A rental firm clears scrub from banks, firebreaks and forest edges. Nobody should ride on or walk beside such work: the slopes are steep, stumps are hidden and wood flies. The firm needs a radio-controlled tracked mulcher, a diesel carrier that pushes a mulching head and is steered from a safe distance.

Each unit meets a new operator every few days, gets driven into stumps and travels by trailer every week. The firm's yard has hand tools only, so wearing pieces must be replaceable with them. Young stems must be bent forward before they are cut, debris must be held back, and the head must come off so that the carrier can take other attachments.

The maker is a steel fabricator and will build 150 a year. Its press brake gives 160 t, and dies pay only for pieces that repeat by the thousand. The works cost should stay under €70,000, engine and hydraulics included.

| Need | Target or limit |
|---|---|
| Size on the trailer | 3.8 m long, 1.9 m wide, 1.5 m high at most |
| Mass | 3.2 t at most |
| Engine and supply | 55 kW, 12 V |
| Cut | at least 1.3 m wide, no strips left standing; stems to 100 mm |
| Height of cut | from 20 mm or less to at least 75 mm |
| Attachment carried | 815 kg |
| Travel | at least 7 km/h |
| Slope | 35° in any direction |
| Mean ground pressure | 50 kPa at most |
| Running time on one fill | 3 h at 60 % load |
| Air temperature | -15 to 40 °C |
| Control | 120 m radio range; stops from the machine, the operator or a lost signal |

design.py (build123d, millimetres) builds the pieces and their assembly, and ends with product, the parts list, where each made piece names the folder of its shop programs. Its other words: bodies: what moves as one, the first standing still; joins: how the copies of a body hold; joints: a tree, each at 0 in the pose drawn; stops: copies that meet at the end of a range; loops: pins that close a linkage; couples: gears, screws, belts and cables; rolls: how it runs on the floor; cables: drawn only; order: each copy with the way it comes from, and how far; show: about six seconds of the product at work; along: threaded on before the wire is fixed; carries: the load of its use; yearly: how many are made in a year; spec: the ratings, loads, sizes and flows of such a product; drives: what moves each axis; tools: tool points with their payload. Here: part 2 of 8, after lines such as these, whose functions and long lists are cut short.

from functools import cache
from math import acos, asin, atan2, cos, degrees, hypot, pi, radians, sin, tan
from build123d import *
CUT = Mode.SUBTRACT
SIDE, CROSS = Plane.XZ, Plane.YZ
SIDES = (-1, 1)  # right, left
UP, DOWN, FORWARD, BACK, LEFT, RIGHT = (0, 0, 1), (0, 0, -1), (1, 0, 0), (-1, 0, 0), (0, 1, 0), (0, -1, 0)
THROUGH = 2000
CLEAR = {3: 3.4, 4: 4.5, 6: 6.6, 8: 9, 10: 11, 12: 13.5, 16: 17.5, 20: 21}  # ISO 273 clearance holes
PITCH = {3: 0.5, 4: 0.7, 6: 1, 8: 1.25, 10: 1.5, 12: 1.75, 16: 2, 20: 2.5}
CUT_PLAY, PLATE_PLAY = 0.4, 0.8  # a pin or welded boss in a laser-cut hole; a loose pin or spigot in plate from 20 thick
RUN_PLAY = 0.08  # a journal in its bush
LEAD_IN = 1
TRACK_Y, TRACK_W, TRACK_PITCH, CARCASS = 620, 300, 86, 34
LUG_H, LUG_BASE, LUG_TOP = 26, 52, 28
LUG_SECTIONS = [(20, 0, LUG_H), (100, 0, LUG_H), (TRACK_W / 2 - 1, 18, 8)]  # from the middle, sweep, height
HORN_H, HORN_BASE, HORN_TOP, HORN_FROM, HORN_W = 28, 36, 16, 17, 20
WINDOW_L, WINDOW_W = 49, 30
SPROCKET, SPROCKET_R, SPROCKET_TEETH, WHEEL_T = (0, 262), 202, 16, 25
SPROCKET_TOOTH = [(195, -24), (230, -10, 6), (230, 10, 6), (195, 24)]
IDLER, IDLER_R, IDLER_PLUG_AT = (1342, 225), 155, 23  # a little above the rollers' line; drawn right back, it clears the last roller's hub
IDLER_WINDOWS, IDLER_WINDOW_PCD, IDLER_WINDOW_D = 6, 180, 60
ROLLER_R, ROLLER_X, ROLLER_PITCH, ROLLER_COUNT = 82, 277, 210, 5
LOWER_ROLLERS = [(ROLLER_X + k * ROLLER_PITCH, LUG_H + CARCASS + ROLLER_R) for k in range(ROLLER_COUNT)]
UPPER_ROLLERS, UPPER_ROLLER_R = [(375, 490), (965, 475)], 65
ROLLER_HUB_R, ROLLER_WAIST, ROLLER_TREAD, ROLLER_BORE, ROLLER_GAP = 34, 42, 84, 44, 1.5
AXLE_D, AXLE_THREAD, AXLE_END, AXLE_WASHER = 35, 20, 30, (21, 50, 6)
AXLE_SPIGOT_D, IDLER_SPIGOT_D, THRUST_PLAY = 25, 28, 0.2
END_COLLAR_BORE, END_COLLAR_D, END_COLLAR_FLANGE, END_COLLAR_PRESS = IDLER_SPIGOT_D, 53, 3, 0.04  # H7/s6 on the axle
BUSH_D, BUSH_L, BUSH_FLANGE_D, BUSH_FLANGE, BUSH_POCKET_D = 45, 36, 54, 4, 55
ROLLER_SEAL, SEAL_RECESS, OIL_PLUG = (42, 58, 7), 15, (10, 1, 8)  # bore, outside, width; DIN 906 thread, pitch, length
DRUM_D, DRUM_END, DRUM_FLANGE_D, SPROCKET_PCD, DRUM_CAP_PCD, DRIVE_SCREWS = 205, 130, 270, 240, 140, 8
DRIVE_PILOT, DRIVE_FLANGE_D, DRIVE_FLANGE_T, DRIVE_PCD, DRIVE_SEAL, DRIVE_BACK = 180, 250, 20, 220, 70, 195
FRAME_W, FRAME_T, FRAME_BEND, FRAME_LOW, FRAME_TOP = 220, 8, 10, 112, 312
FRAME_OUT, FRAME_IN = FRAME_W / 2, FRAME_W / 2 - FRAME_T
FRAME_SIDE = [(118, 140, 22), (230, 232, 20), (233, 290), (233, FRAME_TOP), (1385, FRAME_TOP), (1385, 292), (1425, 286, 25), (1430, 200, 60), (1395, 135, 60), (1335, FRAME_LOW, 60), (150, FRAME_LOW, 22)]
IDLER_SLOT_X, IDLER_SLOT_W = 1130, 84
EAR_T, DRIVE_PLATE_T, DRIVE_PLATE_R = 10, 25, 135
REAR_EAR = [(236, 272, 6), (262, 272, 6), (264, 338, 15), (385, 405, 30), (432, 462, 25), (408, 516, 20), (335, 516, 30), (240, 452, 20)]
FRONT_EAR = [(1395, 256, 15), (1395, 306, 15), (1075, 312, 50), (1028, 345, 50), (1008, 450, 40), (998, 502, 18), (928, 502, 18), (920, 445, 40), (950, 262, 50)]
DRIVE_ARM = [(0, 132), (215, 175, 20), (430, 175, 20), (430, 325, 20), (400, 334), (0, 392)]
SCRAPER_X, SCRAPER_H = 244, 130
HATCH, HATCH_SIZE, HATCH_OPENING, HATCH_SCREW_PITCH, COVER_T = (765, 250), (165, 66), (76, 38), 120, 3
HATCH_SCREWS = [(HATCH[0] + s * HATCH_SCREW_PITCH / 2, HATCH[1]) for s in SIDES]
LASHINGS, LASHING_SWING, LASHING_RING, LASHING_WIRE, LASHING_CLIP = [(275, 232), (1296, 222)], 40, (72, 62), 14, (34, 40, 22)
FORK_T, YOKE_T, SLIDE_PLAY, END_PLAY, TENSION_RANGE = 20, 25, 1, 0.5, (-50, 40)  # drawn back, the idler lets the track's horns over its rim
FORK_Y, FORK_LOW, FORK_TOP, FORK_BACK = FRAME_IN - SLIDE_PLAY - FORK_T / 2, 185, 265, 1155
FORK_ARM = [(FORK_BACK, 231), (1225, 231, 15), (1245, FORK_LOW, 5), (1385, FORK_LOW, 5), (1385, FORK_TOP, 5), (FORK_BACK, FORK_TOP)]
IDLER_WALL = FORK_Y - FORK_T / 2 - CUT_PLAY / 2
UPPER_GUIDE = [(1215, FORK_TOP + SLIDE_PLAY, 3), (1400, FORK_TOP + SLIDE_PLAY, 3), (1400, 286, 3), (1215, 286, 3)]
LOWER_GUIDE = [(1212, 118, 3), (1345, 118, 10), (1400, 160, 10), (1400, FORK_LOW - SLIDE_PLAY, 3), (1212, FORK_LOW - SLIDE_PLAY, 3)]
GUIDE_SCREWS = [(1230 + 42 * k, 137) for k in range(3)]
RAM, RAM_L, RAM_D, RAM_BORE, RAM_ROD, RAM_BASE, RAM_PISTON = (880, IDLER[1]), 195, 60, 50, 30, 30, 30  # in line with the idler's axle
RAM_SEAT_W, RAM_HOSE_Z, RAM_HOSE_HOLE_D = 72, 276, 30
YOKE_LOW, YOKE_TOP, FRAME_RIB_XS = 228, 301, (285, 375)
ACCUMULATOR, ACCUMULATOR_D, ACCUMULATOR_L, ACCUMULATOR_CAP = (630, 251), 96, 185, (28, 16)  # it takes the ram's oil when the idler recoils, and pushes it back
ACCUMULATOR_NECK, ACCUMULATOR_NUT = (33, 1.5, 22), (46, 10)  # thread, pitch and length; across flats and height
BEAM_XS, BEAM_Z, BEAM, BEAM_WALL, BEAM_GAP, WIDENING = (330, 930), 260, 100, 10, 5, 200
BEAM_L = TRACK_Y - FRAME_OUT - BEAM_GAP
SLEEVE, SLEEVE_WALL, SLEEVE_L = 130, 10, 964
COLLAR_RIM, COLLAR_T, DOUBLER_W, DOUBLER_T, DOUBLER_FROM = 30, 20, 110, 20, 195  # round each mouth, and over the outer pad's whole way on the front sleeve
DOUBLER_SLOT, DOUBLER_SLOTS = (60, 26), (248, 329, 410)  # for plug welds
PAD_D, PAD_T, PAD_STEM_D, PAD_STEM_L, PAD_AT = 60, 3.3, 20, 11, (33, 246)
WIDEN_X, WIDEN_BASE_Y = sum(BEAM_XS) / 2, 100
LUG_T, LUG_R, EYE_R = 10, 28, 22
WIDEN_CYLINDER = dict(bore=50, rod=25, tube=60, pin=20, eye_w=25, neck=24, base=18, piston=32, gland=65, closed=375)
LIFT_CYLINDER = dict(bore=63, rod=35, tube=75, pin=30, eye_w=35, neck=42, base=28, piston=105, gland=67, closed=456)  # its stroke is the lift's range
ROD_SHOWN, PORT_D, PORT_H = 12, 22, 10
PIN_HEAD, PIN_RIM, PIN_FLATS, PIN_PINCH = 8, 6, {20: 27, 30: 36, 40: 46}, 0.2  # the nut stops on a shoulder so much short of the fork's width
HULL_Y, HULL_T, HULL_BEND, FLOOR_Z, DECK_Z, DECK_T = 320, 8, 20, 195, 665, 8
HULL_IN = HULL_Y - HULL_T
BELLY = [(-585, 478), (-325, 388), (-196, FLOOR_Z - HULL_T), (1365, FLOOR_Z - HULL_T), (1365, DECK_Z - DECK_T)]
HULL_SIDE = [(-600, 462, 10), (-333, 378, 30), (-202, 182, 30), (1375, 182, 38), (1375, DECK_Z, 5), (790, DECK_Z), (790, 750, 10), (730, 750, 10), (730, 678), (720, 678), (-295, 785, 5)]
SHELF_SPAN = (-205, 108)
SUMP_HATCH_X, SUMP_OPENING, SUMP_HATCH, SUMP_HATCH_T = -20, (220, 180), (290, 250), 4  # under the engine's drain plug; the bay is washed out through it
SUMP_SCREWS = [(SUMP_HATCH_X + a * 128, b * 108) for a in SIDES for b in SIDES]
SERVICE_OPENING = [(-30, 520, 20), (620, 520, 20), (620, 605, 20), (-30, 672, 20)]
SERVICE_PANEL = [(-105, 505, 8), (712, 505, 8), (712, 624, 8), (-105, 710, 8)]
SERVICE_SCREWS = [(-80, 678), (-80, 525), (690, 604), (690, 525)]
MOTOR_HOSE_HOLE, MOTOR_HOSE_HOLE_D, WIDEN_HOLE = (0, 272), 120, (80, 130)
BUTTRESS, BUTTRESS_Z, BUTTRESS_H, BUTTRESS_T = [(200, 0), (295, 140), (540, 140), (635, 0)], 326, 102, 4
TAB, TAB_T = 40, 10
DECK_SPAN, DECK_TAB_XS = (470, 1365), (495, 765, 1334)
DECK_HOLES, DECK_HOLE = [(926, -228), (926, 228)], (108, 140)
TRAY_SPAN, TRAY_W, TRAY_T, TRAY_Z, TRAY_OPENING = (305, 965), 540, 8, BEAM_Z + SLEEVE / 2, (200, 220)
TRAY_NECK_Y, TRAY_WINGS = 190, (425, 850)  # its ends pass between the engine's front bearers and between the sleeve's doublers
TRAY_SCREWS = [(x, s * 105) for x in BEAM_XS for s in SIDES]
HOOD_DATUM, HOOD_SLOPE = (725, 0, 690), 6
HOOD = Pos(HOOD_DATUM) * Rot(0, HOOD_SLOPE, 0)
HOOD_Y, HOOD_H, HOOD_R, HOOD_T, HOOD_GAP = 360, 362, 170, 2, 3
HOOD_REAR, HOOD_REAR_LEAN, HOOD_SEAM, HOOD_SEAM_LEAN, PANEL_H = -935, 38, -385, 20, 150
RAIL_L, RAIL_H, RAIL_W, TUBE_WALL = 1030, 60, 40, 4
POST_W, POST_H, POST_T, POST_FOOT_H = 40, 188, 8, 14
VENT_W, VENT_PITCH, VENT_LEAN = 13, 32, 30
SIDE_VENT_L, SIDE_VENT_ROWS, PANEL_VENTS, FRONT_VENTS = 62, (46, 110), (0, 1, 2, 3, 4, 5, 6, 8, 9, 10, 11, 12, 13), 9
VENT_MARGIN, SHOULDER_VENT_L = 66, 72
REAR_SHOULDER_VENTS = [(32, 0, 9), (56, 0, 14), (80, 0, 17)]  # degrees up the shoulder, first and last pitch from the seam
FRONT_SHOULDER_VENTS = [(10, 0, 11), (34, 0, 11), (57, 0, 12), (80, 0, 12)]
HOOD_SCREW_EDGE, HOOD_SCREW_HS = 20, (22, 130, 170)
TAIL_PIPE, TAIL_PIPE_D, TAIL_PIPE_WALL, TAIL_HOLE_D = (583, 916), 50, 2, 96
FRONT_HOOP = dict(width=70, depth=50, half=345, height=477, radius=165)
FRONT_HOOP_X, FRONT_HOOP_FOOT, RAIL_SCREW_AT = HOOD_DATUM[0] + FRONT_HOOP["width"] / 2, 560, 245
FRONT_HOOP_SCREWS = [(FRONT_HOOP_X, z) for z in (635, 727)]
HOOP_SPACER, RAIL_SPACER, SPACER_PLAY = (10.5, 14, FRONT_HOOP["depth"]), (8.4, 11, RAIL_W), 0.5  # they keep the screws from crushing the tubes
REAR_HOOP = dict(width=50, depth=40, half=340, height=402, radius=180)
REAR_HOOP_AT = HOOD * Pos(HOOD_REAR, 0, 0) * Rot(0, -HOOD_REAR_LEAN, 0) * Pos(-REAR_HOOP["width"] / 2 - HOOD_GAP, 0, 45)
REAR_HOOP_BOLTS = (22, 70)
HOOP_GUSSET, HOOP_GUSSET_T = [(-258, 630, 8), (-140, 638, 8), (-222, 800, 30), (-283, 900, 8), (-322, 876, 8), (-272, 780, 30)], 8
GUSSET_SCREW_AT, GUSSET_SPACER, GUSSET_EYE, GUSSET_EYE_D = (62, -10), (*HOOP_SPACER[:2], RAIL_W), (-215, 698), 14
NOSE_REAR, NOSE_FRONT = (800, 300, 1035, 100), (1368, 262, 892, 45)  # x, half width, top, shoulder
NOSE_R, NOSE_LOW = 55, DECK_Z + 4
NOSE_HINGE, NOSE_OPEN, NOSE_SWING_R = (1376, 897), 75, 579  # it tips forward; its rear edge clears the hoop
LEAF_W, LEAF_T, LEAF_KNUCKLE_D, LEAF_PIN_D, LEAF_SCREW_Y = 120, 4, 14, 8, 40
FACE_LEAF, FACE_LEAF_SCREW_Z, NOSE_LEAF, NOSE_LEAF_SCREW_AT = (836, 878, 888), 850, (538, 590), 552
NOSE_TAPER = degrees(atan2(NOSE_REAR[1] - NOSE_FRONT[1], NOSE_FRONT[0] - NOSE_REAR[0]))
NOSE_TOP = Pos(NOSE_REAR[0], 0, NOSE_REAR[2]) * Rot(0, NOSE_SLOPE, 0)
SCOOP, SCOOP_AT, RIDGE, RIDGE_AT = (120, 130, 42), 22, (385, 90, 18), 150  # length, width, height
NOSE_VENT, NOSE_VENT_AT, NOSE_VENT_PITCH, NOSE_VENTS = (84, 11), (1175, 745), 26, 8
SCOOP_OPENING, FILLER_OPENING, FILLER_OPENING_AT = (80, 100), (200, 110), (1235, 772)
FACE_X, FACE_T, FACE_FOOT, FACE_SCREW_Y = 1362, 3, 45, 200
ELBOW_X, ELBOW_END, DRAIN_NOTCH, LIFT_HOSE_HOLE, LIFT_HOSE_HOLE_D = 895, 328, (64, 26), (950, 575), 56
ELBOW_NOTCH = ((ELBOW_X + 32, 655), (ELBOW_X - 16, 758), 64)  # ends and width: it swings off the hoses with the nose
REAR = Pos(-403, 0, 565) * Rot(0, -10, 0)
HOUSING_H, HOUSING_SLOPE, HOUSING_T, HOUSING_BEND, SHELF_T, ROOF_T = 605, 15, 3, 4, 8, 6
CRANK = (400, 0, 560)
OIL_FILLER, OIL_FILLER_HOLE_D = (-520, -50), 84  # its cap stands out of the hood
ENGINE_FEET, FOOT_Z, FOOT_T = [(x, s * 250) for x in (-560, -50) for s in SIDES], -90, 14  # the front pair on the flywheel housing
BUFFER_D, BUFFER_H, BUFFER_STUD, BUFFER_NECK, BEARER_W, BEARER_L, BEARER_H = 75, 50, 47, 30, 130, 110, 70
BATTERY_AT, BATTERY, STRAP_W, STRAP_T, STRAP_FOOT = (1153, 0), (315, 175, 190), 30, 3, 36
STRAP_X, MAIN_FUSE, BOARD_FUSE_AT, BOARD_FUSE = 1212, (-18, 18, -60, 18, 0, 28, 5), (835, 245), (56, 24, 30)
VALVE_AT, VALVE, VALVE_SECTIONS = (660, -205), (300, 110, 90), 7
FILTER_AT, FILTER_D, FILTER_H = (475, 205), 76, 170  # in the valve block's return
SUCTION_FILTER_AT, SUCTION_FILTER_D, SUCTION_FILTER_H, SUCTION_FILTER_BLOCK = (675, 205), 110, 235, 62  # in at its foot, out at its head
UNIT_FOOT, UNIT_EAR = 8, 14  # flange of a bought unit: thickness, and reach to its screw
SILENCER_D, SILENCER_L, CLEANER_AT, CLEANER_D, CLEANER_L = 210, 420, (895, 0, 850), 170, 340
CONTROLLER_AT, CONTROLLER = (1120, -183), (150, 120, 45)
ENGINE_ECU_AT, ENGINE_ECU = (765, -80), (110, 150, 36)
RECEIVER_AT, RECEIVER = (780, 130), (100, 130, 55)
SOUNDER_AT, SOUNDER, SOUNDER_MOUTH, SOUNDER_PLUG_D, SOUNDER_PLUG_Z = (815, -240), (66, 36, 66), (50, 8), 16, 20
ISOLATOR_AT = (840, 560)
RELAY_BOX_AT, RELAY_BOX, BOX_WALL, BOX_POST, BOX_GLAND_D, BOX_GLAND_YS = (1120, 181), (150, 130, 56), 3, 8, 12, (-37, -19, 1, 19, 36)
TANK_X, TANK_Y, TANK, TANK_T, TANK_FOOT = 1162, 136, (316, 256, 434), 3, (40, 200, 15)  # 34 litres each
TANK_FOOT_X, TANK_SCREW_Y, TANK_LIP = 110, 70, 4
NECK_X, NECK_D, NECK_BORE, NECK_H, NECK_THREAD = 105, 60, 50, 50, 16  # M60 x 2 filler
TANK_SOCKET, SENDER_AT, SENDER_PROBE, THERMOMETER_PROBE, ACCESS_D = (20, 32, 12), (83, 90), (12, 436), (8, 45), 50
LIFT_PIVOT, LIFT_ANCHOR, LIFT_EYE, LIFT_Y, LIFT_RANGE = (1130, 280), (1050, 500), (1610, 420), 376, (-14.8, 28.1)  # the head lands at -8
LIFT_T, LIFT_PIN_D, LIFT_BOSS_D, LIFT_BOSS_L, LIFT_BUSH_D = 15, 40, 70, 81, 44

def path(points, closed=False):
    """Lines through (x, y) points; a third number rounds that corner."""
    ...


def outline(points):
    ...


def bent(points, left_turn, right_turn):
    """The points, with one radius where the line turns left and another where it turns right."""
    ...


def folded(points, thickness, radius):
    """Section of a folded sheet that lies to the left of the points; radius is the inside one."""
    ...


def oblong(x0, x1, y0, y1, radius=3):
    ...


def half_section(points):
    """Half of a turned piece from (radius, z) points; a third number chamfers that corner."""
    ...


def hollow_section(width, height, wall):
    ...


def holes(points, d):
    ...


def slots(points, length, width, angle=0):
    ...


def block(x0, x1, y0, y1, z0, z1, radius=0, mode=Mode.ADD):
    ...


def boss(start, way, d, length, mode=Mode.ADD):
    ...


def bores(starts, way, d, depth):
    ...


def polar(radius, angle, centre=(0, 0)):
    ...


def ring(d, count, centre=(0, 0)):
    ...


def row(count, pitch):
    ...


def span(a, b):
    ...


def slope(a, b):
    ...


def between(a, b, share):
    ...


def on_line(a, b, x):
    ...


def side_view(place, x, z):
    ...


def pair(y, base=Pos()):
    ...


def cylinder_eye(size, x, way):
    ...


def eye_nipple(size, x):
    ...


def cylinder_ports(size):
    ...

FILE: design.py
def make_barrel(size):
    front, floor = size["closed"] - size["neck"] - ROD_SHOWN, size["neck"] + size["base"]
    with BuildPart() as barrel:
        boss((size["neck"], 0, 0), FORWARD, size["tube"], front - size["neck"])
        chamfer(barrel.edges().filter_by(GeomType.CIRCLE), 2)
        for x in cylinder_ports(size):
            boss((x, 0, 0), UP, PORT_D, size["tube"] / 2 + PORT_H)
        boss((floor, 0, 0), FORWARD, size["bore"], front - size["gland"] - floor, CUT)
        boss((floor, 0, 0), FORWARD, size["rod"] + 0.1, front, CUT)
        extrude(cylinder_eye(size, 0, 1), size["eye_w"] / 2, both=True)
        eye_nipple(size, 0)
    return barrel.part


def make_rod(size):
    floor = size["neck"] + size["base"]
    with BuildPart() as rod:
        boss((floor, 0, 0), FORWARD, size["bore"] - 0.1, size["piston"])
        boss((floor, 0, 0), FORWARD, size["rod"], size["closed"] - size["neck"] - floor)
        extrude(cylinder_eye(size, size["closed"], -1), size["eye_w"] / 2 + 0.1, both=True)
        eye_nipple(size, size["closed"])
    return rod.part


def threaded_end(d, shoulder, length, way=1):
    """Profile points of a thread with its relief, from a shoulder outward."""
    root, relief = d / 2 - 0.8 * PITCH[d], 2 * PITCH[d]
    return [(root, shoulder), (root, shoulder + way * relief), (d / 2, shoulder + way * relief), (d / 2, shoulder + way * length, 0.8 * PITCH[d]), (0, shoulder + way * length)]


def headed_pin(d, grip, thread, thread_l):
    r, shoulder = (d - RUN_PLAY) / 2, PIN_PINCH - grip
    with BuildPart() as pin:
        revolve(half_section([(0, PIN_HEAD), (d / 2 + PIN_RIM, PIN_HEAD, LEAD_IN), (d / 2 + PIN_RIM, 0), (r, 0), (r, shoulder, LEAD_IN), *threaded_end(thread, shoulder, thread_l, -1)]), Axis.Z)
        for s in SIDES:  # spanner flats
            block(-d, d, *sorted((s * PIN_FLATS[d] / 2, s * d)), 0, PIN_HEAD, mode=CUT)
    return pin.part


def sleeve(bore, outside, length, stock=0):
    """Stock is left in the bore of one that is bored after welding."""
    r, lead_in = (bore - stock) / 2, 0.5 + stock / 2
    with BuildPart(mode=Mode.PRIVATE) as part:
        revolve(half_section([(r, 0, lead_in), (outside / 2, 0, 0.5), (outside / 2, length, 0.5), (r, length, lead_in)]), Axis.Z)
    return part.part


def mitred_tube(width, height, wall, length, start=0, end=0):
    """Hollow section along x, its ends sawn so many degrees off square; a positive angle lengthens the top."""
    with BuildPart(mode=Mode.PRIVATE) as tube:
        extrude(CROSS.offset(-height) * hollow_section(width, height, wall), length + 2 * height)
        split(bisect_by=Plane((0, 0, 0), z_dir=(cos(radians(start)), 0, sin(radians(start)))))
        split(bisect_by=Plane((length, 0, 0), z_dir=(-cos(radians(end)), 0, sin(radians(end)))))
    return tube.part


# ======================================================================== tracks and their frames

TRACK_WHEELS = [(SPROCKET, SPROCKET_R), (LOWER_ROLLERS[-1], ROLLER_R), (IDLER, IDLER_R), (UPPER_ROLLERS[1], UPPER_ROLLER_R), (UPPER_ROLLERS[0], UPPER_ROLLER_R)]


def wraps(wheels):
    """Centre, radius, and the angles at which a belt meets and leaves each wheel, going anticlockwise."""
    leaves = [slope(a, b) - degrees(acos((r - q) / span(a, b))) for (a, r), (b, q) in zip(wheels, wheels[1:] + wheels[:1])]
    return [(centre, r, leaves[k - 1] % 360, leaves[k - 1] % 360 + (leaves[k] - leaves[k - 1]) % 360) for k, (centre, r) in enumerate(wheels)]


def belt_face(wheels, out):
    arcs = [[polar(r + out, angle, centre) for angle in (on, (on + off) / 2, off)] for centre, r, on, off in wraps(wheels)]
    return Face(Wire([edge for arc, following in zip(arcs, arcs[1:] + arcs[:1]) for edge in (Edge.make_three_point_arc(*arc), Edge.make_line(arc[2], following[0]))]))


def track_links(phase):
    """A place on the track's inside for each pitch, y pointing outward; phase 0 is the windows."""
    turns, runs = wraps(TRACK_WHEELS), []
    for (centre, r, on, off), (following, q, _, _) in zip(turns, turns[1:] + turns[:1]):
        a, b = polar(r, off, centre), polar(q, off, following)
        runs += [(radians(off - on) * (r + CARCASS / 2), centre, centre, r, on, off), (span(a, b), a, b, 0, off, off)]
    length = sum(run[0] for run in runs)
    count, places = round(length / TRACK_PITCH), []
    for k in range(count):
        along = (radians(180 - turns[0][2]) * (SPROCKET_R + CARCASS / 2) + (k + phase) * length / count) % length
        for run, a, b, r, on, off in runs:
            if 0 <= along < run:
                angle = on + (off - on) * along / run
                places.append(Pos(polar(r, angle, between(a, b, along / run))) * Rot(0, 0, angle - 90))
            along -= run
    return places


def tread_lug(side):
    """It sweeps back and falls away toward the track's edge."""
    sections = [Pos(sweep_back, CARCASS, side * y) * outline([(-LUG_BASE / 2, -8), (LUG_BASE / 2, -8), (LUG_TOP / 2, height), (-LUG_TOP / 2, height)]) for y, sweep_back, height in LUG_SECTIONS]
    return Solid.make_loft([section.outer_wire() for section in sections], ruled=True)


def make_track():
    horn = outline([(-HORN_BASE / 2, 2), (HORN_BASE / 2, 2), (HORN_TOP / 2, -HORN_H), (-HORN_TOP / 2, -HORN_H)])
    with BuildPart() as track:
        with BuildSketch(SIDE):
            add(belt_face(TRACK_WHEELS, CARCASS))
            add(belt_face(TRACK_WHEELS, 0), mode=CUT)
        extrude(amount=TRACK_W / 2, both=True)
        for s, phase in zip(SIDES, (0.5, 0)):  # staggered lugs, and guide horns on the cores
            add([SIDE.location * place * tread_lug(s) for place in track_links(phase)])
            with BuildSketch(SIDE.offset(s * HORN_FROM)):
                add([place * horn for place in track_links(0.5)])
            extrude(amount=s * HORN_W)
        with BuildSketch(SIDE):
            with Locations(*[place * Pos(0, CARCASS / 2 - 3) for place in track_links(0)]):
                Rectangle(WINDOW_L, CARCASS + 10)
        extrude(amount=WINDOW_W / 2, both=True, mode=CUT)
    return track.part


def axle_notches(points, way):
    """Open slots that take the plain spigots of the roller axles from below (-1) or above (1)."""
    slots([(x, z + way * AXLE_SPIGOT_D) for x, z in points], 3 * AXLE_SPIGOT_D + CUT_PLAY, AXLE_SPIGOT_D + CUT_PLAY, 90)


def frame_half(side):
    with BuildPart() as frame:  # the channel is two angles, welded along its top
        extrude(CROSS * folded([(FRAME_OUT, FRAME_LOW), (FRAME_OUT, FRAME_TOP), (-FRAME_OUT, FRAME_TOP), (-FRAME_OUT, FRAME_LOW)], FRAME_T, FRAME_BEND), THROUGH)
        with BuildSketch(SIDE):
            add(outline(FRAME_SIDE))
            axle_notches(LOWER_ROLLERS, -1)
            slots([HATCH], *HATCH_OPENING)
            holes(HATCH_SCREWS, 8)
            holes(GUIDE_SCREWS, CLEAR[10])
        extrude(amount=FRAME_W, both=True, mode=Mode.INTERSECT)
        extrude(oblong(IDLER_SLOT_X, THROUGH, -IDLER_SLOT_W / 2, IDLER_SLOT_W / 2, 20), THROUGH, mode=CUT)
        split(bisect_by=Plane((0, 0, 0), z_dir=side))
    return frame.part


def make_right_frame_half():
    return frame_half(RIGHT)


def make_left_frame_half():
    return frame_half(LEFT)


def make_drive_plate():
    with BuildPart() as plate:
        with BuildSketch(SIDE):
            with Locations(SPROCKET):
                Circle(DRIVE_PLATE_R)
            add(outline(DRIVE_ARM))
            holes([SPROCKET], DRIVE_PILOT + PLATE_PLAY)
            holes(ring(DRIVE_PCD, DRIVE_SCREWS, SPROCKET), CLEAR[12])
            with Locations((BEAM_XS[0], BEAM_Z)):
                RectangleRounded(BEAM + CUT_PLAY, BEAM + CUT_PLAY, 2 * BEAM_WALL, mode=CUT)
        extrude(amount=DRIVE_PLATE_T / 2, both=True)
    return plate.part


def roller_ear(points, roller):
    with BuildPart() as ear:
        with BuildSketch(SIDE):
            add(outline(points))
            axle_notches([roller], 1)
        extrude(amount=EAR_T / 2, both=True)
    return ear.part


def make_rear_ear():
    return roller_ear(REAR_EAR, UPPER_ROLLERS[0])


def make_drive_ear():
    with BuildPart() as ear:
        add(make_rear_ear())
        extrude(SIDE * outline(DRIVE_ARM), EAR_T, both=True, mode=CUT)
    return ear.part


def make_front_ear():
    return roller_ear(FRONT_EAR, UPPER_ROLLERS[1])


def make_inner_ear():
    with BuildPart() as ear:
        add(make_front_ear())
        block(BEAM_XS[1] - BEAM / 2, BEAM_XS[1] + BEAM / 2, -EAR_T, EAR_T, BEAM_Z - BEAM / 2, BEAM_Z + BEAM / 2, mode=CUT)
    return ear.part


def make_ear_web():
    with BuildPart() as web:
        extrude(CROSS * oblong(-FRAME_OUT, FRAME_OUT, 0, SCRAPER_H), FRAME_T)
    return web.part


def make_upper_guide():
    with BuildPart() as guide:
        extrude(SIDE * outline(UPPER_GUIDE), FORK_T / 2, both=True)
    return guide.part


def make_lower_guide():
    with BuildPart() as guide:
        with BuildSketch(SIDE):
            add(outline(LOWER_GUIDE))
            holes(GUIDE_SCREWS, 10)
        extrude(amount=FORK_T / 2, both=True)
    return guide.part


def frame_inside():
    return oblong(-FRAME_IN, FRAME_IN, YOKE_LOW, FRAME_TOP - FRAME_T, FRAME_BEND + 2)


def make_frame_rib():
    with BuildPart() as rib:
        extrude(CROSS * frame_inside(), FRAME_T / 2, both=True)
    return rib.part


def ram_seat():
    """The tongue that reaches down to the tension cylinder, between the treads of the rollers."""
    return oblong(-RAM_SEAT_W / 2, RAM_SEAT_W / 2, RAM[1] - RAM_D / 2, RAM[1] + RAM_D / 2, 20)


def make_ram_bulkhead():
    with BuildPart() as bulkhead:
        with BuildSketch(CROSS):
            add([frame_inside(), ram_seat()])
            holes([(0, RAM[1])], CLEAR[12])
            holes([(0, RAM_HOSE_Z)], RAM_HOSE_HOLE_D)
        extrude(amount=-YOKE_T)
    return bulkhead.part


def make_accumulator_rib():
    """The frame's rib behind the widening lugs; it also carries the accumulator by its neck."""
    with BuildPart() as rib:
        with BuildSketch(CROSS):
            add([frame_inside(), ram_seat()])
            holes([(0, ACCUMULATOR[1])], ACCUMULATOR_NECK[0] + 1)
        extrude(amount=FRAME_T / 2, both=True)
    return rib.part


def make_accumulator():
    """Oil neck below its shoulder, gas valve on top."""
    r, (neck, _, neck_l) = ACCUMULATOR_D / 2, ACCUMULATOR_NECK
    with BuildPart() as vessel:
        revolve(SIDE * outline([(0, 0), (r, 0, r / 2), (r, ACCUMULATOR_L, 30), (0, ACCUMULATOR_L)]), Axis.Z)
        boss((0, 0, ACCUMULATOR_L), UP, *ACCUMULATOR_CAP)
        boss((0, 0, 0), DOWN, neck, neck_l)
    return vessel.part


def make_hatch():
    with BuildPart() as hatch:
        with BuildSketch():
            SlotOverall(*HATCH_SIZE)
            holes([(x, 0) for x in row(2, HATCH_SCREW_PITCH)], CLEAR[8])
        extrude(amount=COVER_T)
    return hatch.part


def make_lashing_clip():
    width, height, depth = LASHING_CLIP
    with BuildPart() as clip:
        with BuildSketch(CROSS):
            add(outline([(-height / 2, 0), (height / 2, 0), (height / 3, depth, 10), (-height / 3, depth, 10)]))
            holes([(0, LASHING_WIRE / 2 + 1)], LASHING_WIRE + 0.2)
        extrude(amount=width / 2, both=True)
    return clip.part


def make_lashing_ring():
    half, drop = LASHING_RING[0] / 2, LASHING_RING[1]
    with BuildPart() as part:
        with BuildSketch(CROSS):
            Circle(LASHING_WIRE / 2)
        sweep(path=path([(0, 0), (half, 0, 16), (half, -drop, half - 1), (-half, -drop, half - 1), (-half, 0, 16)], closed=True))
    return part.part


def make_beam():
    with BuildPart() as beam:
        extrude(CROSS * hollow_section(BEAM, BEAM, BEAM_WALL), BEAM_L)
        bores([(x, 0, -BEAM) for x in PAD_AT], UP, PAD_STEM_D, 2 * BEAM)
        bores([(x, -BEAM, 0) for x in PAD_AT], LEFT, PAD_STEM_D, 2 * BEAM)
    return beam.part


def make_slide_pad():
    stem = PAD_STEM_D / 2 + 0.04  # pressed into the beam
    with BuildPart() as pad:
        revolve(half_section([(0, -PAD_STEM_L), (stem, -PAD_STEM_L, LEAD_IN), (stem, 0), (PAD_D / 2, 0), (PAD_D / 2, PAD_T, LEAD_IN), (0, PAD_T)]), Axis.Z)
    return pad.part


def make_widening_lug():
    reach = TRACK_Y - FRAME_OUT - WIDEN_BASE_Y - WIDEN_CYLINDER["closed"]
    with BuildPart() as lug:
        with BuildSketch(SIDE):
            add(outline([(reach, -LUG_R), (reach, LUG_R), (-EYE_R, LUG_R, EYE_R), (-EYE_R, -LUG_R, EYE_R)]))
            holes([(0, 0)], WIDEN_CYLINDER["pin"])
        extrude(amount=LUG_T / 2, both=True)
    return lug.part


def make_fork_arm(tapped=True):
    """The track pulls the idler's axle to the end of the slot, and a set screw keeps it from turning."""
    reach = FORK_ARM[3][0] - IDLER[0]
    with BuildPart() as arm:
        with BuildSketch(SIDE):
            add(outline(FORK_ARM))
            slots([(IDLER[0] + reach, IDLER[1])], 2 * reach + IDLER_SPIGOT_D + PLATE_PLAY, IDLER_SPIGOT_D + PLATE_PLAY)
        extrude(amount=FORK_T / 2, both=True)
        if tapped:
            boss((IDLER[0], 0, FORK_TOP), DOWN, 10, FORK_TOP - IDLER[1], CUT)
    return arm.part


def make_fork_yoke():
    with BuildPart() as yoke:
        with BuildSketch(CROSS):
            add([oblong(-FORK_Y - FORK_T / 4, FORK_Y + FORK_T / 4, YOKE_LOW, FORK_TOP - 1), oblong(FORK_T - FORK_Y, FORK_Y - FORK_T, YOKE_LOW, YOKE_TOP, 10), ram_seat()])
            holes([(0, RAM[1])], CLEAR[12])
        extrude(amount=-YOKE_T)
    return yoke.part


def make_tension_barrel():
    with BuildPart() as barrel:
        boss((0, 0, 0), FORWARD, RAM_D, RAM_L)
        boss((RAM_BASE, 0, 0), FORWARD, RAM_BORE, RAM_PISTON + TENSION_RANGE[1] - TENSION_RANGE[0], CUT)
        boss((RAM_BASE, 0, 0), FORWARD, RAM_ROD + 0.1, RAM_L, CUT)
        boss((0, 0, 0), FORWARD, 12, 20, CUT)
    return barrel.part


def make_tension_rod():
    piston, end = RAM_BASE - TENSION_RANGE[0], FORK_BACK - YOKE_T - RAM[0]
    with BuildPart() as rod:
        boss((piston, 0, 0), FORWARD, RAM_BORE - 0.1, RAM_PISTON)
        boss((piston, 0, 0), FORWARD, RAM_ROD, end - piston)
        boss((end, 0, 0), BACK, 12, 20, CUT)
    return rod.part


def bush_seat(wall):
    """Where a bush's flange lies, in a wheel between walls so far from its middle."""
    return wall - ROLLER_GAP - SEAL_RECESS


def collar_seat(wall):
    """Where an end collar's thrust face lies, against the axle's shoulder."""
    return bush_seat(wall) + BUSH_FLANGE + THRUST_PLAY


def seal_seat(wall):
    return wall - ROLLER_GAP - ROLLER_SEAL[2]


def mirrored(half):
    return [(p[0], -p[1], *p[2:]) for p in half[::-1]] + half


def oil_hub(rim, wall, plug_at, seat=BUSH_D, chamber=ROLLER_BORE):
    """A hub that runs in oil: a seal and a bush at each end, and a filling plug over the chamber between them."""
    end, seal, flange = wall - ROLLER_GAP, seal_seat(wall), bush_seat(wall)
    step = [(chamber / 2, flange - BUSH_L - 1), (seat / 2, flange - BUSH_L - 1)] if chamber < seat else []
    bore = [*step, (seat / 2, flange, LEAD_IN + (BUSH_D - seat) / 2), (BUSH_POCKET_D / 2, flange), (BUSH_POCKET_D / 2, seal), (ROLLER_SEAL[1] / 2, seal), (ROLLER_SEAL[1] / 2, end, LEAD_IN)]
    with BuildPart() as hub:
        revolve(half_section(mirrored([*rim, (ROLLER_HUB_R, end, LEAD_IN)]) + mirrored(bore)[::-1]), Axis.Z)
        boss((0, 0, plug_at), FORWARD, OIL_PLUG[0], ROLLER_HUB_R, CUT)
    return hub.part


def journal(wall, end):
    """Profile points of half an axle: the journal's shoulder, and the end collar's seat out to that end."""
    seat = (END_COLLAR_BORE + END_COLLAR_PRESS) / 2
    return [((AXLE_D - RUN_PLAY) / 2, collar_seat(wall), 0.5), (seat, collar_seat(wall)), (seat, end, LEAD_IN)]


def make_end_collar(stock=0):
    """It takes a wheel's side load from the bush's flange, and the seal runs on its neck. Stock is left for grinding."""
    bore, neck, rim, length = END_COLLAR_BORE / 2 - stock, ROLLER_SEAL[0] / 2 + stock, END_COLLAR_D / 2, FRAME_IN - collar_seat(FRAME_IN)
    with BuildPart() as collar:
        revolve(half_section([(bore, -stock, 0.5 + 2 * stock), (rim, -stock, 0.3 + stock), (rim, END_COLLAR_FLANGE, 0.3), (neck, END_COLLAR_FLANGE, 0.5 - stock),
                              (neck, length, LEAD_IN + stock), (bore, length, 0.5 + stock)]), Axis.Z)
    return collar.part


def make_idler_disc():
    with BuildPart() as disc:
        with BuildSketch():
            Circle(IDLER_R)
            holes([(0, 0)], 2 * ROLLER_HUB_R + CUT_PLAY)
            holes(ring(IDLER_WINDOW_PCD, IDLER_WINDOWS), IDLER_WINDOW_D)
        extrude(amount=WHEEL_T / 2, both=True)
    return disc.part


def make_idler_hub(bore=BUSH_D):
    return oil_hub([], IDLER_WALL, IDLER_PLUG_AT, bore, bore)


def make_idler_axle():
    end = FRAME_IN - SLIDE_PLAY - END_PLAY
    with BuildPart() as axle:
        revolve(half_section(mirrored([*journal(IDLER_WALL, end), (0, end)])), Axis.Z)
    return axle.part


def spool(radius, wall):
    """A roller that straddles the track's guide horns."""
    return oil_hub([(ROLLER_HUB_R, ROLLER_WAIST), (radius, ROLLER_WAIST), (radius, ROLLER_TREAD, 3), (ROLLER_HUB_R, ROLLER_TREAD)], wall, 0)


def make_lower_roller():
    return spool(ROLLER_R, FRAME_IN)


def make_upper_roller():
    return spool(UPPER_ROLLER_R, FRAME_OUT)


def roller_axle(wall, thickness):
    start, end = wall - END_PLAY, wall + thickness - END_PLAY
    with BuildPart() as axle:
        revolve(half_section(mirrored([*journal(wall, start), (AXLE_SPIGOT_D / 2, start), (AXLE_SPIGOT_D / 2, end, 0.3), *threaded_end(AXLE_THREAD, end, AXLE_END)])), Axis.Z)
    return axle.part


def make_lower_axle():
    return roller_axle(FRAME_IN, FRAME_T)


def make_upper_axle():
    return roller_axle(FRAME_OUT, EAR_T)


def make_sprocket():
    with BuildPart() as sprocket:
        with BuildSketch():
            Circle(SPROCKET_R)
            with PolarLocations(0, SPROCKET_TEETH):
                add(outline(SPROCKET_TOOTH))
            holes([(0, 0)], DRUM_D + PLATE_PLAY)
            holes(ring(SPROCKET_PCD, DRIVE_SCREWS), CLEAR[12])
        extrude(amount=WHEEL_T / 2, both=True)
    return sprocket.part


def make_track_motor():
    """Fixed part of the wheel drive: piston motor, brake and spindle. z points outward from the track's middle."""
    with BuildPart() as motor:
        revolve(half_section([(0, -DRIVE_BACK), (DRIVE_PILOT / 2 - 10, -DRIVE_BACK, 10), (DRIVE_PILOT / 2 - 10, -FRAME_OUT - DRIVE_FLANGE_T), (DRIVE_PILOT / 2, -FRAME_OUT - DRIVE_FLANGE_T, LEAD_IN),
                              (DRIVE_PILOT / 2, -FRAME_OUT), (DRIVE_FLANGE_D / 2, -FRAME_OUT), (DRIVE_FLANGE_D / 2, DRIVE_FLANGE_T - FRAME_OUT), (DRUM_D / 2 - 5, DRIVE_FLANGE_T - FRAME_OUT),
                              (DRUM_D / 2 - 5, -DRIVE_SEAL), (DRUM_D / 4, -DRIVE_SEAL), (DRUM_D / 4, DRIVE_SEAL), (0, DRIVE_SEAL)]), Axis.Z)
        bores([(*p, -FRAME_OUT) for p in ring(DRIVE_PCD, DRIVE_SCREWS)], UP, 12, DRIVE_FLANGE_T)
    return motor.part


def make_drive_hub():
    """Turning part of the wheel drive: the planetary gear's drum."""
    seat = -WHEEL_T / 2
    with BuildPart() as hub:
        revolve(half_section([(0, DRIVE_SEAL + 0.1), (DRUM_D / 4 + 0.05, DRIVE_SEAL + 0.1), (DRUM_D / 4 + 0.05, 0.1 - DRIVE_SEAL), (DRUM_D / 2, 0.1 - DRIVE_SEAL), (DRUM_D / 2, seat - DRIVE_FLANGE_T),
                              (DRUM_FLANGE_D / 2, seat - DRIVE_FLANGE_T), (DRUM_FLANGE_D / 2, seat), (DRUM_D / 2, seat), (DRUM_D / 2, DRUM_END, 4), (0, DRUM_END)]), Axis.Z)
        bores([(*p, seat) for p in ring(SPROCKET_PCD, DRIVE_SCREWS)], DOWN, 12, DRIVE_FLANGE_T)
        with BuildSketch(Plane.XY.offset(DRUM_END)):  # sunk cover screws and the oil plug
            with Locations((0, 0), *ring(DRUM_CAP_PCD, DRIVE_SCREWS)):
                Circle(20)
                RegularPolygon(11, 6, mode=CUT)
        extrude(amount=-10, mode=CUT)
    return hub.part


# ======================================================================== hull

RAIL = HOOD * Pos(RAIL_H / 2 * tan(radians(HOOD_SLOPE)) - RAIL_L, 0, -RAIL_H / 2)
RAIL_SCREW, GUSSET_SCREW = side_view(RAIL, RAIL_SCREW_AT, 0), side_view(RAIL, *GUSSET_SCREW_AT)


def make_hull_side():
    shelf = [side_view(REAR, x, -SHELF_T) for x in SHELF_SPAN[::-1]]
    with BuildPart() as side:
        with BuildSketch(SIDE):
            add(outline(HULL_SIDE + shelf))
            add(outline(SERVICE_OPENING), mode=CUT)
            with Locations(*[(x, BEAM_Z) for x in BEAM_XS]):
                RectangleRounded(SLEEVE + CUT_PLAY, SLEEVE + CUT_PLAY, 2 * SLEEVE_WALL, mode=CUT)
            with Locations((BEAM_XS[1], BEAM_Z + SLEEVE / 2)):
                RectangleRounded(DOUBLER_W + CUT_PLAY, 2 * DOUBLER_T + CUT_PLAY, CUT_PLAY, mode=CUT)
            slots([(WIDEN_X, BEAM_Z + 25)], *WIDEN_HOLE[::-1], 90)
            holes([MOTOR_HOSE_HOLE], MOTOR_HOSE_HOLE_D)
            holes([LIFT_PIVOT], LIFT_PIN_D + PLATE_PLAY)
            holes([LIFT_ANCHOR], LIFT_CYLINDER["pin"] + PLATE_PLAY)
            slots([(ELBOW_X, DECK_Z)], *DRAIN_NOTCH, 90)
            holes([LIFT_HOSE_HOLE], LIFT_HOSE_HOLE_D)
            holes([ISOLATOR_AT], 22.5)
            holes([*SERVICE_SCREWS, RAIL_SCREW], 8)
            holes([*FRONT_HOOP_SCREWS, GUSSET_SCREW], 10)
        extrude(amount=HULL_T / 2, both=True)
    return side.part

def make_belly():
    with BuildPart() as belly:
        extrude(SIDE * folded(BELLY, HULL_T, HULL_BEND), HULL_IN, both=True)
        bores([(x, y, FLOOR_Z) for x, y in TANK_SCREWS], DOWN, CLEAR[10], HULL_T)
        bores([(TANK_X, s * TANK_Y, FLOOR_Z) for s in SIDES], DOWN, ACCESS_D, HULL_T)
        bores([(x, y, FLOOR_Z) for x, y in SUMP_SCREWS], DOWN, 8, HULL_T)
        with BuildSketch(Plane((SUMP_HATCH_X, 0, FLOOR_Z))):
            RectangleRounded(*SUMP_OPENING, 30)
        extrude(amount=-HULL_T, mode=CUT)
    return belly.part


def make_sump_hatch():
    with BuildPart() as hatch:
        with BuildSketch():
            with Locations((SUMP_HATCH_X, 0)):
                RectangleRounded(*SUMP_HATCH, 16)
            holes(SUMP_SCREWS, CLEAR[8])
        extrude(amount=-SUMP_HATCH_T)
    return hatch.part


def make_sleeve():
    with BuildPart() as part:
        extrude(CROSS * hollow_section(SLEEVE, SLEEVE, SLEEVE_WALL), SLEEVE_L / 2, both=True)
        bores([(y, 0, 0) for _, y in TRAY_SCREWS[:2]], UP, 8, SLEEVE)
    return part.part


def make_sleeve_collar():
    with BuildPart() as collar:
        with BuildSketch():
            RectangleRounded(SLEEVE + 2 * COLLAR_RIM, SLEEVE + 2 * COLLAR_RIM, 2 * SLEEVE_WALL + COLLAR_RIM)
            RectangleRounded(SLEEVE + CUT_PLAY, SLEEVE + CUT_PLAY, 2 * SLEEVE_WALL, mode=CUT)
        extrude(amount=COLLAR_T)
    return collar.part


def make_sleeve_doubler():
    with BuildPart() as doubler:
        with BuildSketch():
            add(oblong(DOUBLER_FROM, SLEEVE_L / 2 - COLLAR_T, -DOUBLER_W / 2, DOUBLER_W / 2))
            slots([(x, 0) for x in DOUBLER_SLOTS], *DOUBLER_SLOT)
        extrude(amount=DOUBLER_T)
    return doubler.part


def make_widening_anchor():
    half = WIDEN_BASE_Y + EYE_R
    with BuildPart() as anchor:
        with BuildSketch(CROSS):
            add(outline([(-half, FLOOR_Z), (half, FLOOR_Z), (half, BEAM_Z + LUG_R, EYE_R), (-half, BEAM_Z + LUG_R, EYE_R)]))
            holes([(s * WIDEN_BASE_Y, BEAM_Z) for s in SIDES], WIDEN_CYLINDER["pin"] + CUT_PLAY)
        extrude(amount=LUG_T / 2, both=True)
    return anchor.part


def make_rail():
    with BuildPart() as rail:
        add(mitred_tube(RAIL_W, RAIL_H, TUBE_WALL, RAIL_L, end=-HOOD_SLOPE))
        boss((RAIL_SCREW_AT, -RAIL_W, 0), LEFT, RAIL_SPACER[1] + SPACER_PLAY, 2 * RAIL_W, CUT)
        boss((GUSSET_SCREW_AT[0], -RAIL_W, GUSSET_SCREW_AT[1]), LEFT, GUSSET_SPACER[1] + SPACER_PLAY, 2 * RAIL_W, CUT)
    return rail.part


BUTTRESS_X = (BUTTRESS[0][0] + BUTTRESS[-1][0]) / 2
BUTTRESS_PLAN = [(x - BUTTRESS_X, y) for x, y in BUTTRESS[::-1]]


def make_buttress():
    with BuildPart() as wall:
        extrude(folded([between(BUTTRESS_PLAN[0], BUTTRESS_PLAN[1], 0.017), *BUTTRESS_PLAN[1:3], between(BUTTRESS_PLAN[3], BUTTRESS_PLAN[2], 0.017)], BUTTRESS_T, BUTTRESS_T + 1), BUTTRESS_H)
    return wall.part


def make_buttress_lid():
    with BuildPart() as lid:
        extrude(outline(bent(BUTTRESS_PLAN, 2 * BUTTRESS_T + 1, 0)), BUTTRESS_T)
    return lid.part


def make_tab():
    """A tapped tab; its edge at y = -TAB / 2 is welded on."""
    with BuildPart() as tab:
        with BuildSketch():
            add(outline([(-TAB / 2, -TAB / 2), (TAB / 2, -TAB / 2), (TAB / 2, TAB / 2, 10), (-TAB / 2, TAB / 2, 10)]))
            holes([(0, 0)], 8)
        extrude(amount=-TAB_T)
    return tab.part


def make_engine_bearer():
    wall = HULL_IN - abs(ENGINE_FEET[0][1])
    with BuildPart() as bearer:
        extrude(SIDE.offset(-wall) * folded([(BEARER_W / 2, -BEARER_H), (BEARER_W / 2, 0), (-BEARER_W / 2, 0), (-BEARER_W / 2, -BEARER_H)], HULL_T, FRAME_BEND), BEARER_L)
        Hole((BUFFER_NECK + CUT_PLAY) / 2)
    return bearer.part


def make_service_panel():
    with BuildPart() as panel:
        with BuildSketch(SIDE):
            add(outline(SERVICE_PANEL))
            holes(SERVICE_SCREWS, CLEAR[8])
        extrude(amount=COVER_T / 2, both=True)
    return panel.part


def unit_screws(at, width):
    """The two screws of a bought unit, in flanges at its left and right."""
    return [(at[0], at[1] + s * (width / 2 + UNIT_EAR)) for s in SIDES]


def canister_screws(at, d, length):
    return [(at[0] + a * d / 4, at[1] + b * (length / 4 + 2 * UNIT_EAR)) for a in SIDES for b in SIDES]


TANK_SCREWS = [(TANK_X + a * TANK_FOOT_X, s * TANK_Y + b * TANK_SCREW_Y) for s in SIDES for a in SIDES for b in SIDES]
STRAP_SCREWS = [(STRAP_X, s * (BATTERY[1] / 2 + STRAP_FOOT - 12)) for s in SIDES]
VALVE_SCREWS = [(VALVE_AT[0] + s * (VALVE[0] / 2 + UNIT_EAR), VALVE_AT[1]) for s in SIDES]
FILTER_SCREWS = unit_screws(FILTER_AT, FILTER_D) + [(SUCTION_FILTER_AT[0] + s * (SUCTION_FILTER_D / 2 + UNIT_EAR), SUCTION_FILTER_AT[1]) for s in SIDES]
ELECTRIC_SCREWS = [p for at, size in ((CONTROLLER_AT, CONTROLLER), (ENGINE_ECU_AT, ENGINE_ECU), (RECEIVER_AT, RECEIVER), (RELAY_BOX_AT, RELAY_BOX), (BOARD_FUSE_AT, BOARD_FUSE), (SOUNDER_AT, SOUNDER)) for p in unit_screws(at, size[1])]
CANISTER_SCREWS = canister_screws((TAIL_PIPE[0], 0), SILENCER_D, SILENCER_L) + canister_screws(CLEANER_AT, CLEANER_D, CLEANER_L)
DECK_SCREWS = [(x, s * (HULL_IN - TAB / 2)) for s in SIDES for x in DECK_TAB_XS]
FACE_SCREWS = [(FACE_X - FACE_FOOT + 15, s * FACE_SCREW_Y) for s in SIDES]


def make_tray():
    with BuildPart() as tray:
        with BuildSketch():
            add([oblong(*TRAY_SPAN, -TRAY_NECK_Y, TRAY_NECK_Y, 10), oblong(*TRAY_WINGS, -TRAY_W / 2, TRAY_W / 2, 10)])
            with Locations((WIDEN_X, 0)):
                RectangleRounded(*TRAY_OPENING, 25, mode=CUT)
            holes(TRAY_SCREWS, CLEAR[8])
            holes(VALVE_SCREWS + FILTER_SCREWS, 8)
        extrude(amount=TRAY_T)
    return tray.part


def make_deck():
    with BuildPart() as deck:
        with BuildSketch():
            add(oblong(*DECK_SPAN, 1 - HULL_IN, HULL_IN - 1, 5))
            with Locations(*DECK_HOLES):
                RectangleRounded(*DECK_HOLE, 25, mode=CUT)
            holes([(TANK_X + NECK_X, s * TANK_Y) for s in SIDES], NECK_D + 20)
            holes([(TANK_X + SENDER_AT[0], s * (TANK_Y + SENDER_AT[1])) for s in SIDES], ACCESS_D)
            slots([(SUCTION_FILTER_AT[0], HULL_IN)], 2 * (HULL_IN - SUCTION_FILTER_AT[1]) + SUCTION_FILTER_D, SUCTION_FILTER_D, 90)  # the suction filter's element comes out here
            holes(DECK_SCREWS, CLEAR[8])
            holes(CANISTER_SCREWS + FACE_SCREWS + STRAP_SCREWS, 8)
            holes(ELECTRIC_SCREWS, 6)
        extrude(amount=-DECK_T)
    return deck.part


# ======================================================================== hoods

def hood_edge(foot, lean, height):
    """x of a raked edge of the hood at that height."""
    return foot - height * tan(radians(lean))


REAR_EDGE, SEAM_EDGE, FRONT_EDGE = (HOOD_REAR, HOOD_REAR_LEAN), (HOOD_SEAM, HOOD_SEAM_LEAN), (0, HOOD_SLOPE)


def hood_field(back, front, low, high, inset=HOOD_GAP / 2):
    """Corners of the field between two raked edges."""
    return [(hood_edge(*back, low) + inset, low), (hood_edge(*front, low) - inset, low), (hood_edge(*front, high) - inset, high), (hood_edge(*back, high) + inset, high)]


PANEL_SCREWS = hood_field(REAR_EDGE, SEAM_EDGE, *HOOD_SCREW_HS[:2], HOOD_SCREW_EDGE)
REAR_HOOD_SCREWS = hood_field(REAR_EDGE, SEAM_EDGE, *HOOD_SCREW_HS[1:], HOOD_SCREW_EDGE)[2:]
FRONT_HOOD_SCREWS = hood_field(SEAM_EDGE, FRONT_EDGE, *HOOD_SCREW_HS[::2], HOOD_SCREW_EDGE)
HOOD_SCREWS = FRONT_HOOD_SCREWS + REAR_HOOD_SCREWS + PANEL_SCREWS
TAIL_HOLE = side_view(HOOD.inverse(), *TAIL_PIPE)
FILLER_HOLE = (CRANK[0] + OIL_FILLER[0] - HOOD_DATUM[0]) / cos(radians(HOOD_SLOPE)) - HOOD_H * tan(radians(HOOD_SLOPE)), OIL_FILLER[1]


def make_hood_frame():
    with BuildPart() as frame:
        with BuildSketch(SIDE):
            add(outline(hood_field(REAR_EDGE, FRONT_EDGE, 0, POST_H, HOOD_GAP)))
            for back, front in ((REAR_EDGE, SEAM_EDGE), (SEAM_EDGE, FRONT_EDGE)):
                add(outline([(*p, 8) for p in hood_field(back, front, POST_FOOT_H, 2 * POST_H, POST_W)]), mode=CUT)
            holes(HOOD_SCREWS, 8)
        extrude(amount=POST_T / 2, both=True)
    return frame.part


def vent(place, length, width, angle, depth=25):
    """The room of a slot, square to the sheet at that place."""
    with BuildSketch(place, mode=Mode.PRIVATE) as slot:
        SlotOverall(length, width, rotation=angle)
    return extrude(slot.sketch, depth, both=True, mode=Mode.PRIVATE)


def prism(face):
    """The room of a side-view shape, right across."""
    return extrude(SIDE * face, THROUGH, both=True, mode=Mode.PRIVATE)


def disc(centre, d):
    return Pos(centre) * Face(Wire.make_circle(d / 2))


def sheet_from(skin, cuts, thickness):
    """Trims an outer skin and gives it its thickness inward, so that every edge is square to the sheet."""
    return Solid.thicken(Shell(Shell(skin).cut(*cuts).faces()), -thickness)


def shoulder_vents(rows, way):
    """Slots round both shoulders, counted from the seam backward (-1) or forward (1)."""
    rooms = []
    for s in SIDES:
        for angle, first, last in rows:
            y, z = polar(HOOD_R, angle, (HOOD_Y - HOOD_R, HOOD_H - HOOD_R))
            for k in range(first, last):
                x = hood_edge(*SEAM_EDGE, z) + way * (VENT_MARGIN - VENT_PITCH / 2 + k * VENT_PITCH)
                if s > 0 or span((x, z), TAIL_HOLE) > TAIL_HOLE_D:
                    place = Plane((x, s * y, z), x_dir=FORWARD, z_dir=(0, s * cos(radians(angle)), sin(radians(angle))))
                    rooms.append(vent(place, SHOULDER_VENT_L - 8, VENT_W, 90 - s * VENT_LEAN))
    return rooms


def hood_skin(field):
    with BuildPart(mode=Mode.PRIVATE) as form:
        extrude(CROSS * outline([(HOOD_Y, 0), (HOOD_Y, HOOD_H, HOOD_R), (-HOOD_Y, HOOD_H, HOOD_R), (-HOOD_Y, 0)]), -THROUGH)
        add(prism(outline(field)), mode=Mode.INTERSECT)
    return [f for f in form.faces() if abs(f.normal_at().X) < 0.01 and f.normal_at().Z > -0.5]


def make_rear_hood():
    cuts = shoulder_vents(REAR_SHOULDER_VENTS, -1) + [prism(disc(p, CLEAR[8])) for p in REAR_HOOD_SCREWS]
    cuts.append(Pos(*FILLER_HOLE, HOOD_H) * Cylinder(OIL_FILLER_HOLE_D / 2, TAB))
    with BuildPart() as hood:
        add(sheet_from(hood_skin(hood_field(REAR_EDGE, SEAM_EDGE, PANEL_H + HOOD_GAP, HOOD_H + 1)), cuts, HOOD_T))
    return hood.part


def make_front_hood():
    cuts = shoulder_vents(FRONT_SHOULDER_VENTS, 1) + [prism(disc(p, CLEAR[8])) for p in FRONT_HOOD_SCREWS]
    cuts += [vent(SIDE.shift_origin((hood_edge(*SEAM_EDGE, z) + VENT_MARGIN + k * VENT_PITCH, 0, z)), SIDE_VENT_L, VENT_W, 90 + VENT_LEAN, THROUGH) for z in SIDE_VENT_ROWS for k in range(FRONT_VENTS)]
    cuts.append(extrude(SIDE * disc(TAIL_HOLE, TAIL_HOLE_D), THROUGH, dir=RIGHT))
    with BuildPart() as hood:
        add(sheet_from(hood_skin(hood_field(SEAM_EDGE, FRONT_EDGE, HOOD_GAP, HOOD_H + 1)), cuts, HOOD_T))
    return hood.part


def make_hood_panel():
    with BuildPart() as panel:
        with BuildSketch(SIDE):
            add(outline([(*p, 3) for p in hood_field(REAR_EDGE, SEAM_EDGE, HOOD_GAP, PANEL_H)]))
            slots([(hood_edge(*SEAM_EDGE, z) - VENT_MARGIN - k * VENT_PITCH, z) for z in SIDE_VENT_ROWS for k in PANEL_VENTS], SIDE_VENT_L, VENT_W, 90 + VENT_LEAN)
            holes(PANEL_SCREWS, CLEAR[8])
        extrude(amount=HOOD_T / 2, both=True)
    return panel.part


def hoop(size):
    half, height, radius = size["half"], size["height"], size["radius"]
    with BuildPart(mode=Mode.PRIVATE) as tube:
        sweep(Pos(0, -half) * hollow_section(size["width"], size["depth"], TUBE_WALL), CROSS * path([(-half, 0), (-half, height, radius), (half, height, radius), (half, 0)]))
    return tube.part


def make_front_hoop():
    with BuildPart() as part:
        add(hoop(FRONT_HOOP))
        bores([(0, -THROUGH / 2, z - FRONT_HOOP_FOOT) for _, z in FRONT_HOOP_SCREWS], LEFT, HOOP_SPACER[1] + SPACER_PLAY, THROUGH)
    return part.part


def make_rear_hoop():
    with BuildPart() as part:
        add(hoop(REAR_HOOP))
        bores([(0, -HOOD_Y, z) for z in REAR_HOOP_BOLTS], LEFT, CLEAR[10], 2 * HOOD_Y)
    return part.part


HOOP_BOLTS = [side_view(REAR_HOOP_AT, 0, z) for z in REAR_HOOP_BOLTS]


def make_hoop_gusset():
    with BuildPart() as gusset:
        with BuildSketch(SIDE):
            add(outline(HOOP_GUSSET))
            holes([*HOOP_BOLTS, GUSSET_SCREW], CLEAR[10])
            holes([GUSSET_EYE], GUSSET_EYE_D)
        extrude(amount=HOOP_GUSSET_T / 2, both=True)
    return gusset.part


def nose_section(x):
    """Corners (y, z) of the nose at x, from the left foot over the top."""
    _, half, top, shoulder = on_line(NOSE_REAR, NOSE_FRONT, x)
    left = [(half, NOSE_LOW), (half, top - shoulder), (half - shoulder, top)]
    return left + [(-y, z) for y, z in left[::-1]]


def on_nose(x, z, s):
    """A place on the nose's flank: z outward, y upward."""
    return Pos(x, s * nose_section(x)[0][0], z) * Rot(0, 0, 90 + s * (90 - NOSE_TAPER)) * Rot(90, 0, 0)


NOSE_SCREWS = pair(LEAF_SCREW_Y, NOSE_TOP * Pos(NOSE_LEAF_SCREW_AT, 0, 0))


def make_nose_hood():
    rear, front = ([Vector(x, y, z) for y, z in nose_section(x)] for x in (NOSE_REAR[0], NOSE_FRONT[0]))
    with BuildPart() as form:
        block(NOSE_REAR[0], NOSE_FRONT[0], -HOOD_Y, HOOD_Y, NOSE_LOW, THROUGH)
        for a, b, c in zip(rear, rear[1:], front):  # flanks, shoulders and top
            split(bisect_by=Plane(a, z_dir=(c - a).cross(b - a)))
        fillet([e for e in form.edges() if abs(e.tangent_at().X) > 0.5 and e.center().Z > NOSE_LOW + 1], NOSE_R)
    skin = [f for f in form.faces() if abs(f.normal_at().X) < 0.9 and f.normal_at().Z > -0.5]
    cuts = [place * Cylinder(CLEAR[8] / 2, TAB) for place in NOSE_SCREWS] + [vent(Plane(NOSE_TOP * Pos(SCOOP_AT + SCOOP[0] / 2, 0)), *SCOOP_OPENING[::-1], 90)]
    low, high, width = ELBOW_NOTCH
    cuts += [vent(Plane(on_nose(*between(low, high, 0.5), s)), span(low, high) + width, width, 90 - s * (slope(low, high) - 90)) for s in SIDES]
    cuts.append(prism(oblong(0, NOSE_HINGE[0], 0, NOSE_HINGE[1])) - prism(disc(NOSE_HINGE, 2 * NOSE_SWING_R)))
    cuts += [vent(Plane(on_nose(NOSE_VENT_AT[0] + x, NOSE_VENT_AT[1], -1)), *NOSE_VENT, 90 + VENT_LEAN) for x in row(NOSE_VENTS, NOSE_VENT_PITCH)]
    cuts.append(vent(Plane(on_nose(*FILLER_OPENING_AT, 1)), *FILLER_OPENING, 0))  # to the fuel cap
    with BuildPart() as hood:
        add(sheet_from(skin, cuts, HOOD_T))
    return hood.part


def nose_channel(length, width, height):
    with BuildPart() as channel:
        extrude(CROSS * folded([(width / 2, 0), (width / 2, height), (-width / 2, height), (-width / 2, 0)], HOOD_T, HOOD_T), length)
    return channel.part


def make_air_scoop():
    return nose_channel(*SCOOP)


def make_nose_ridge():
    return nose_channel(*RIDGE)
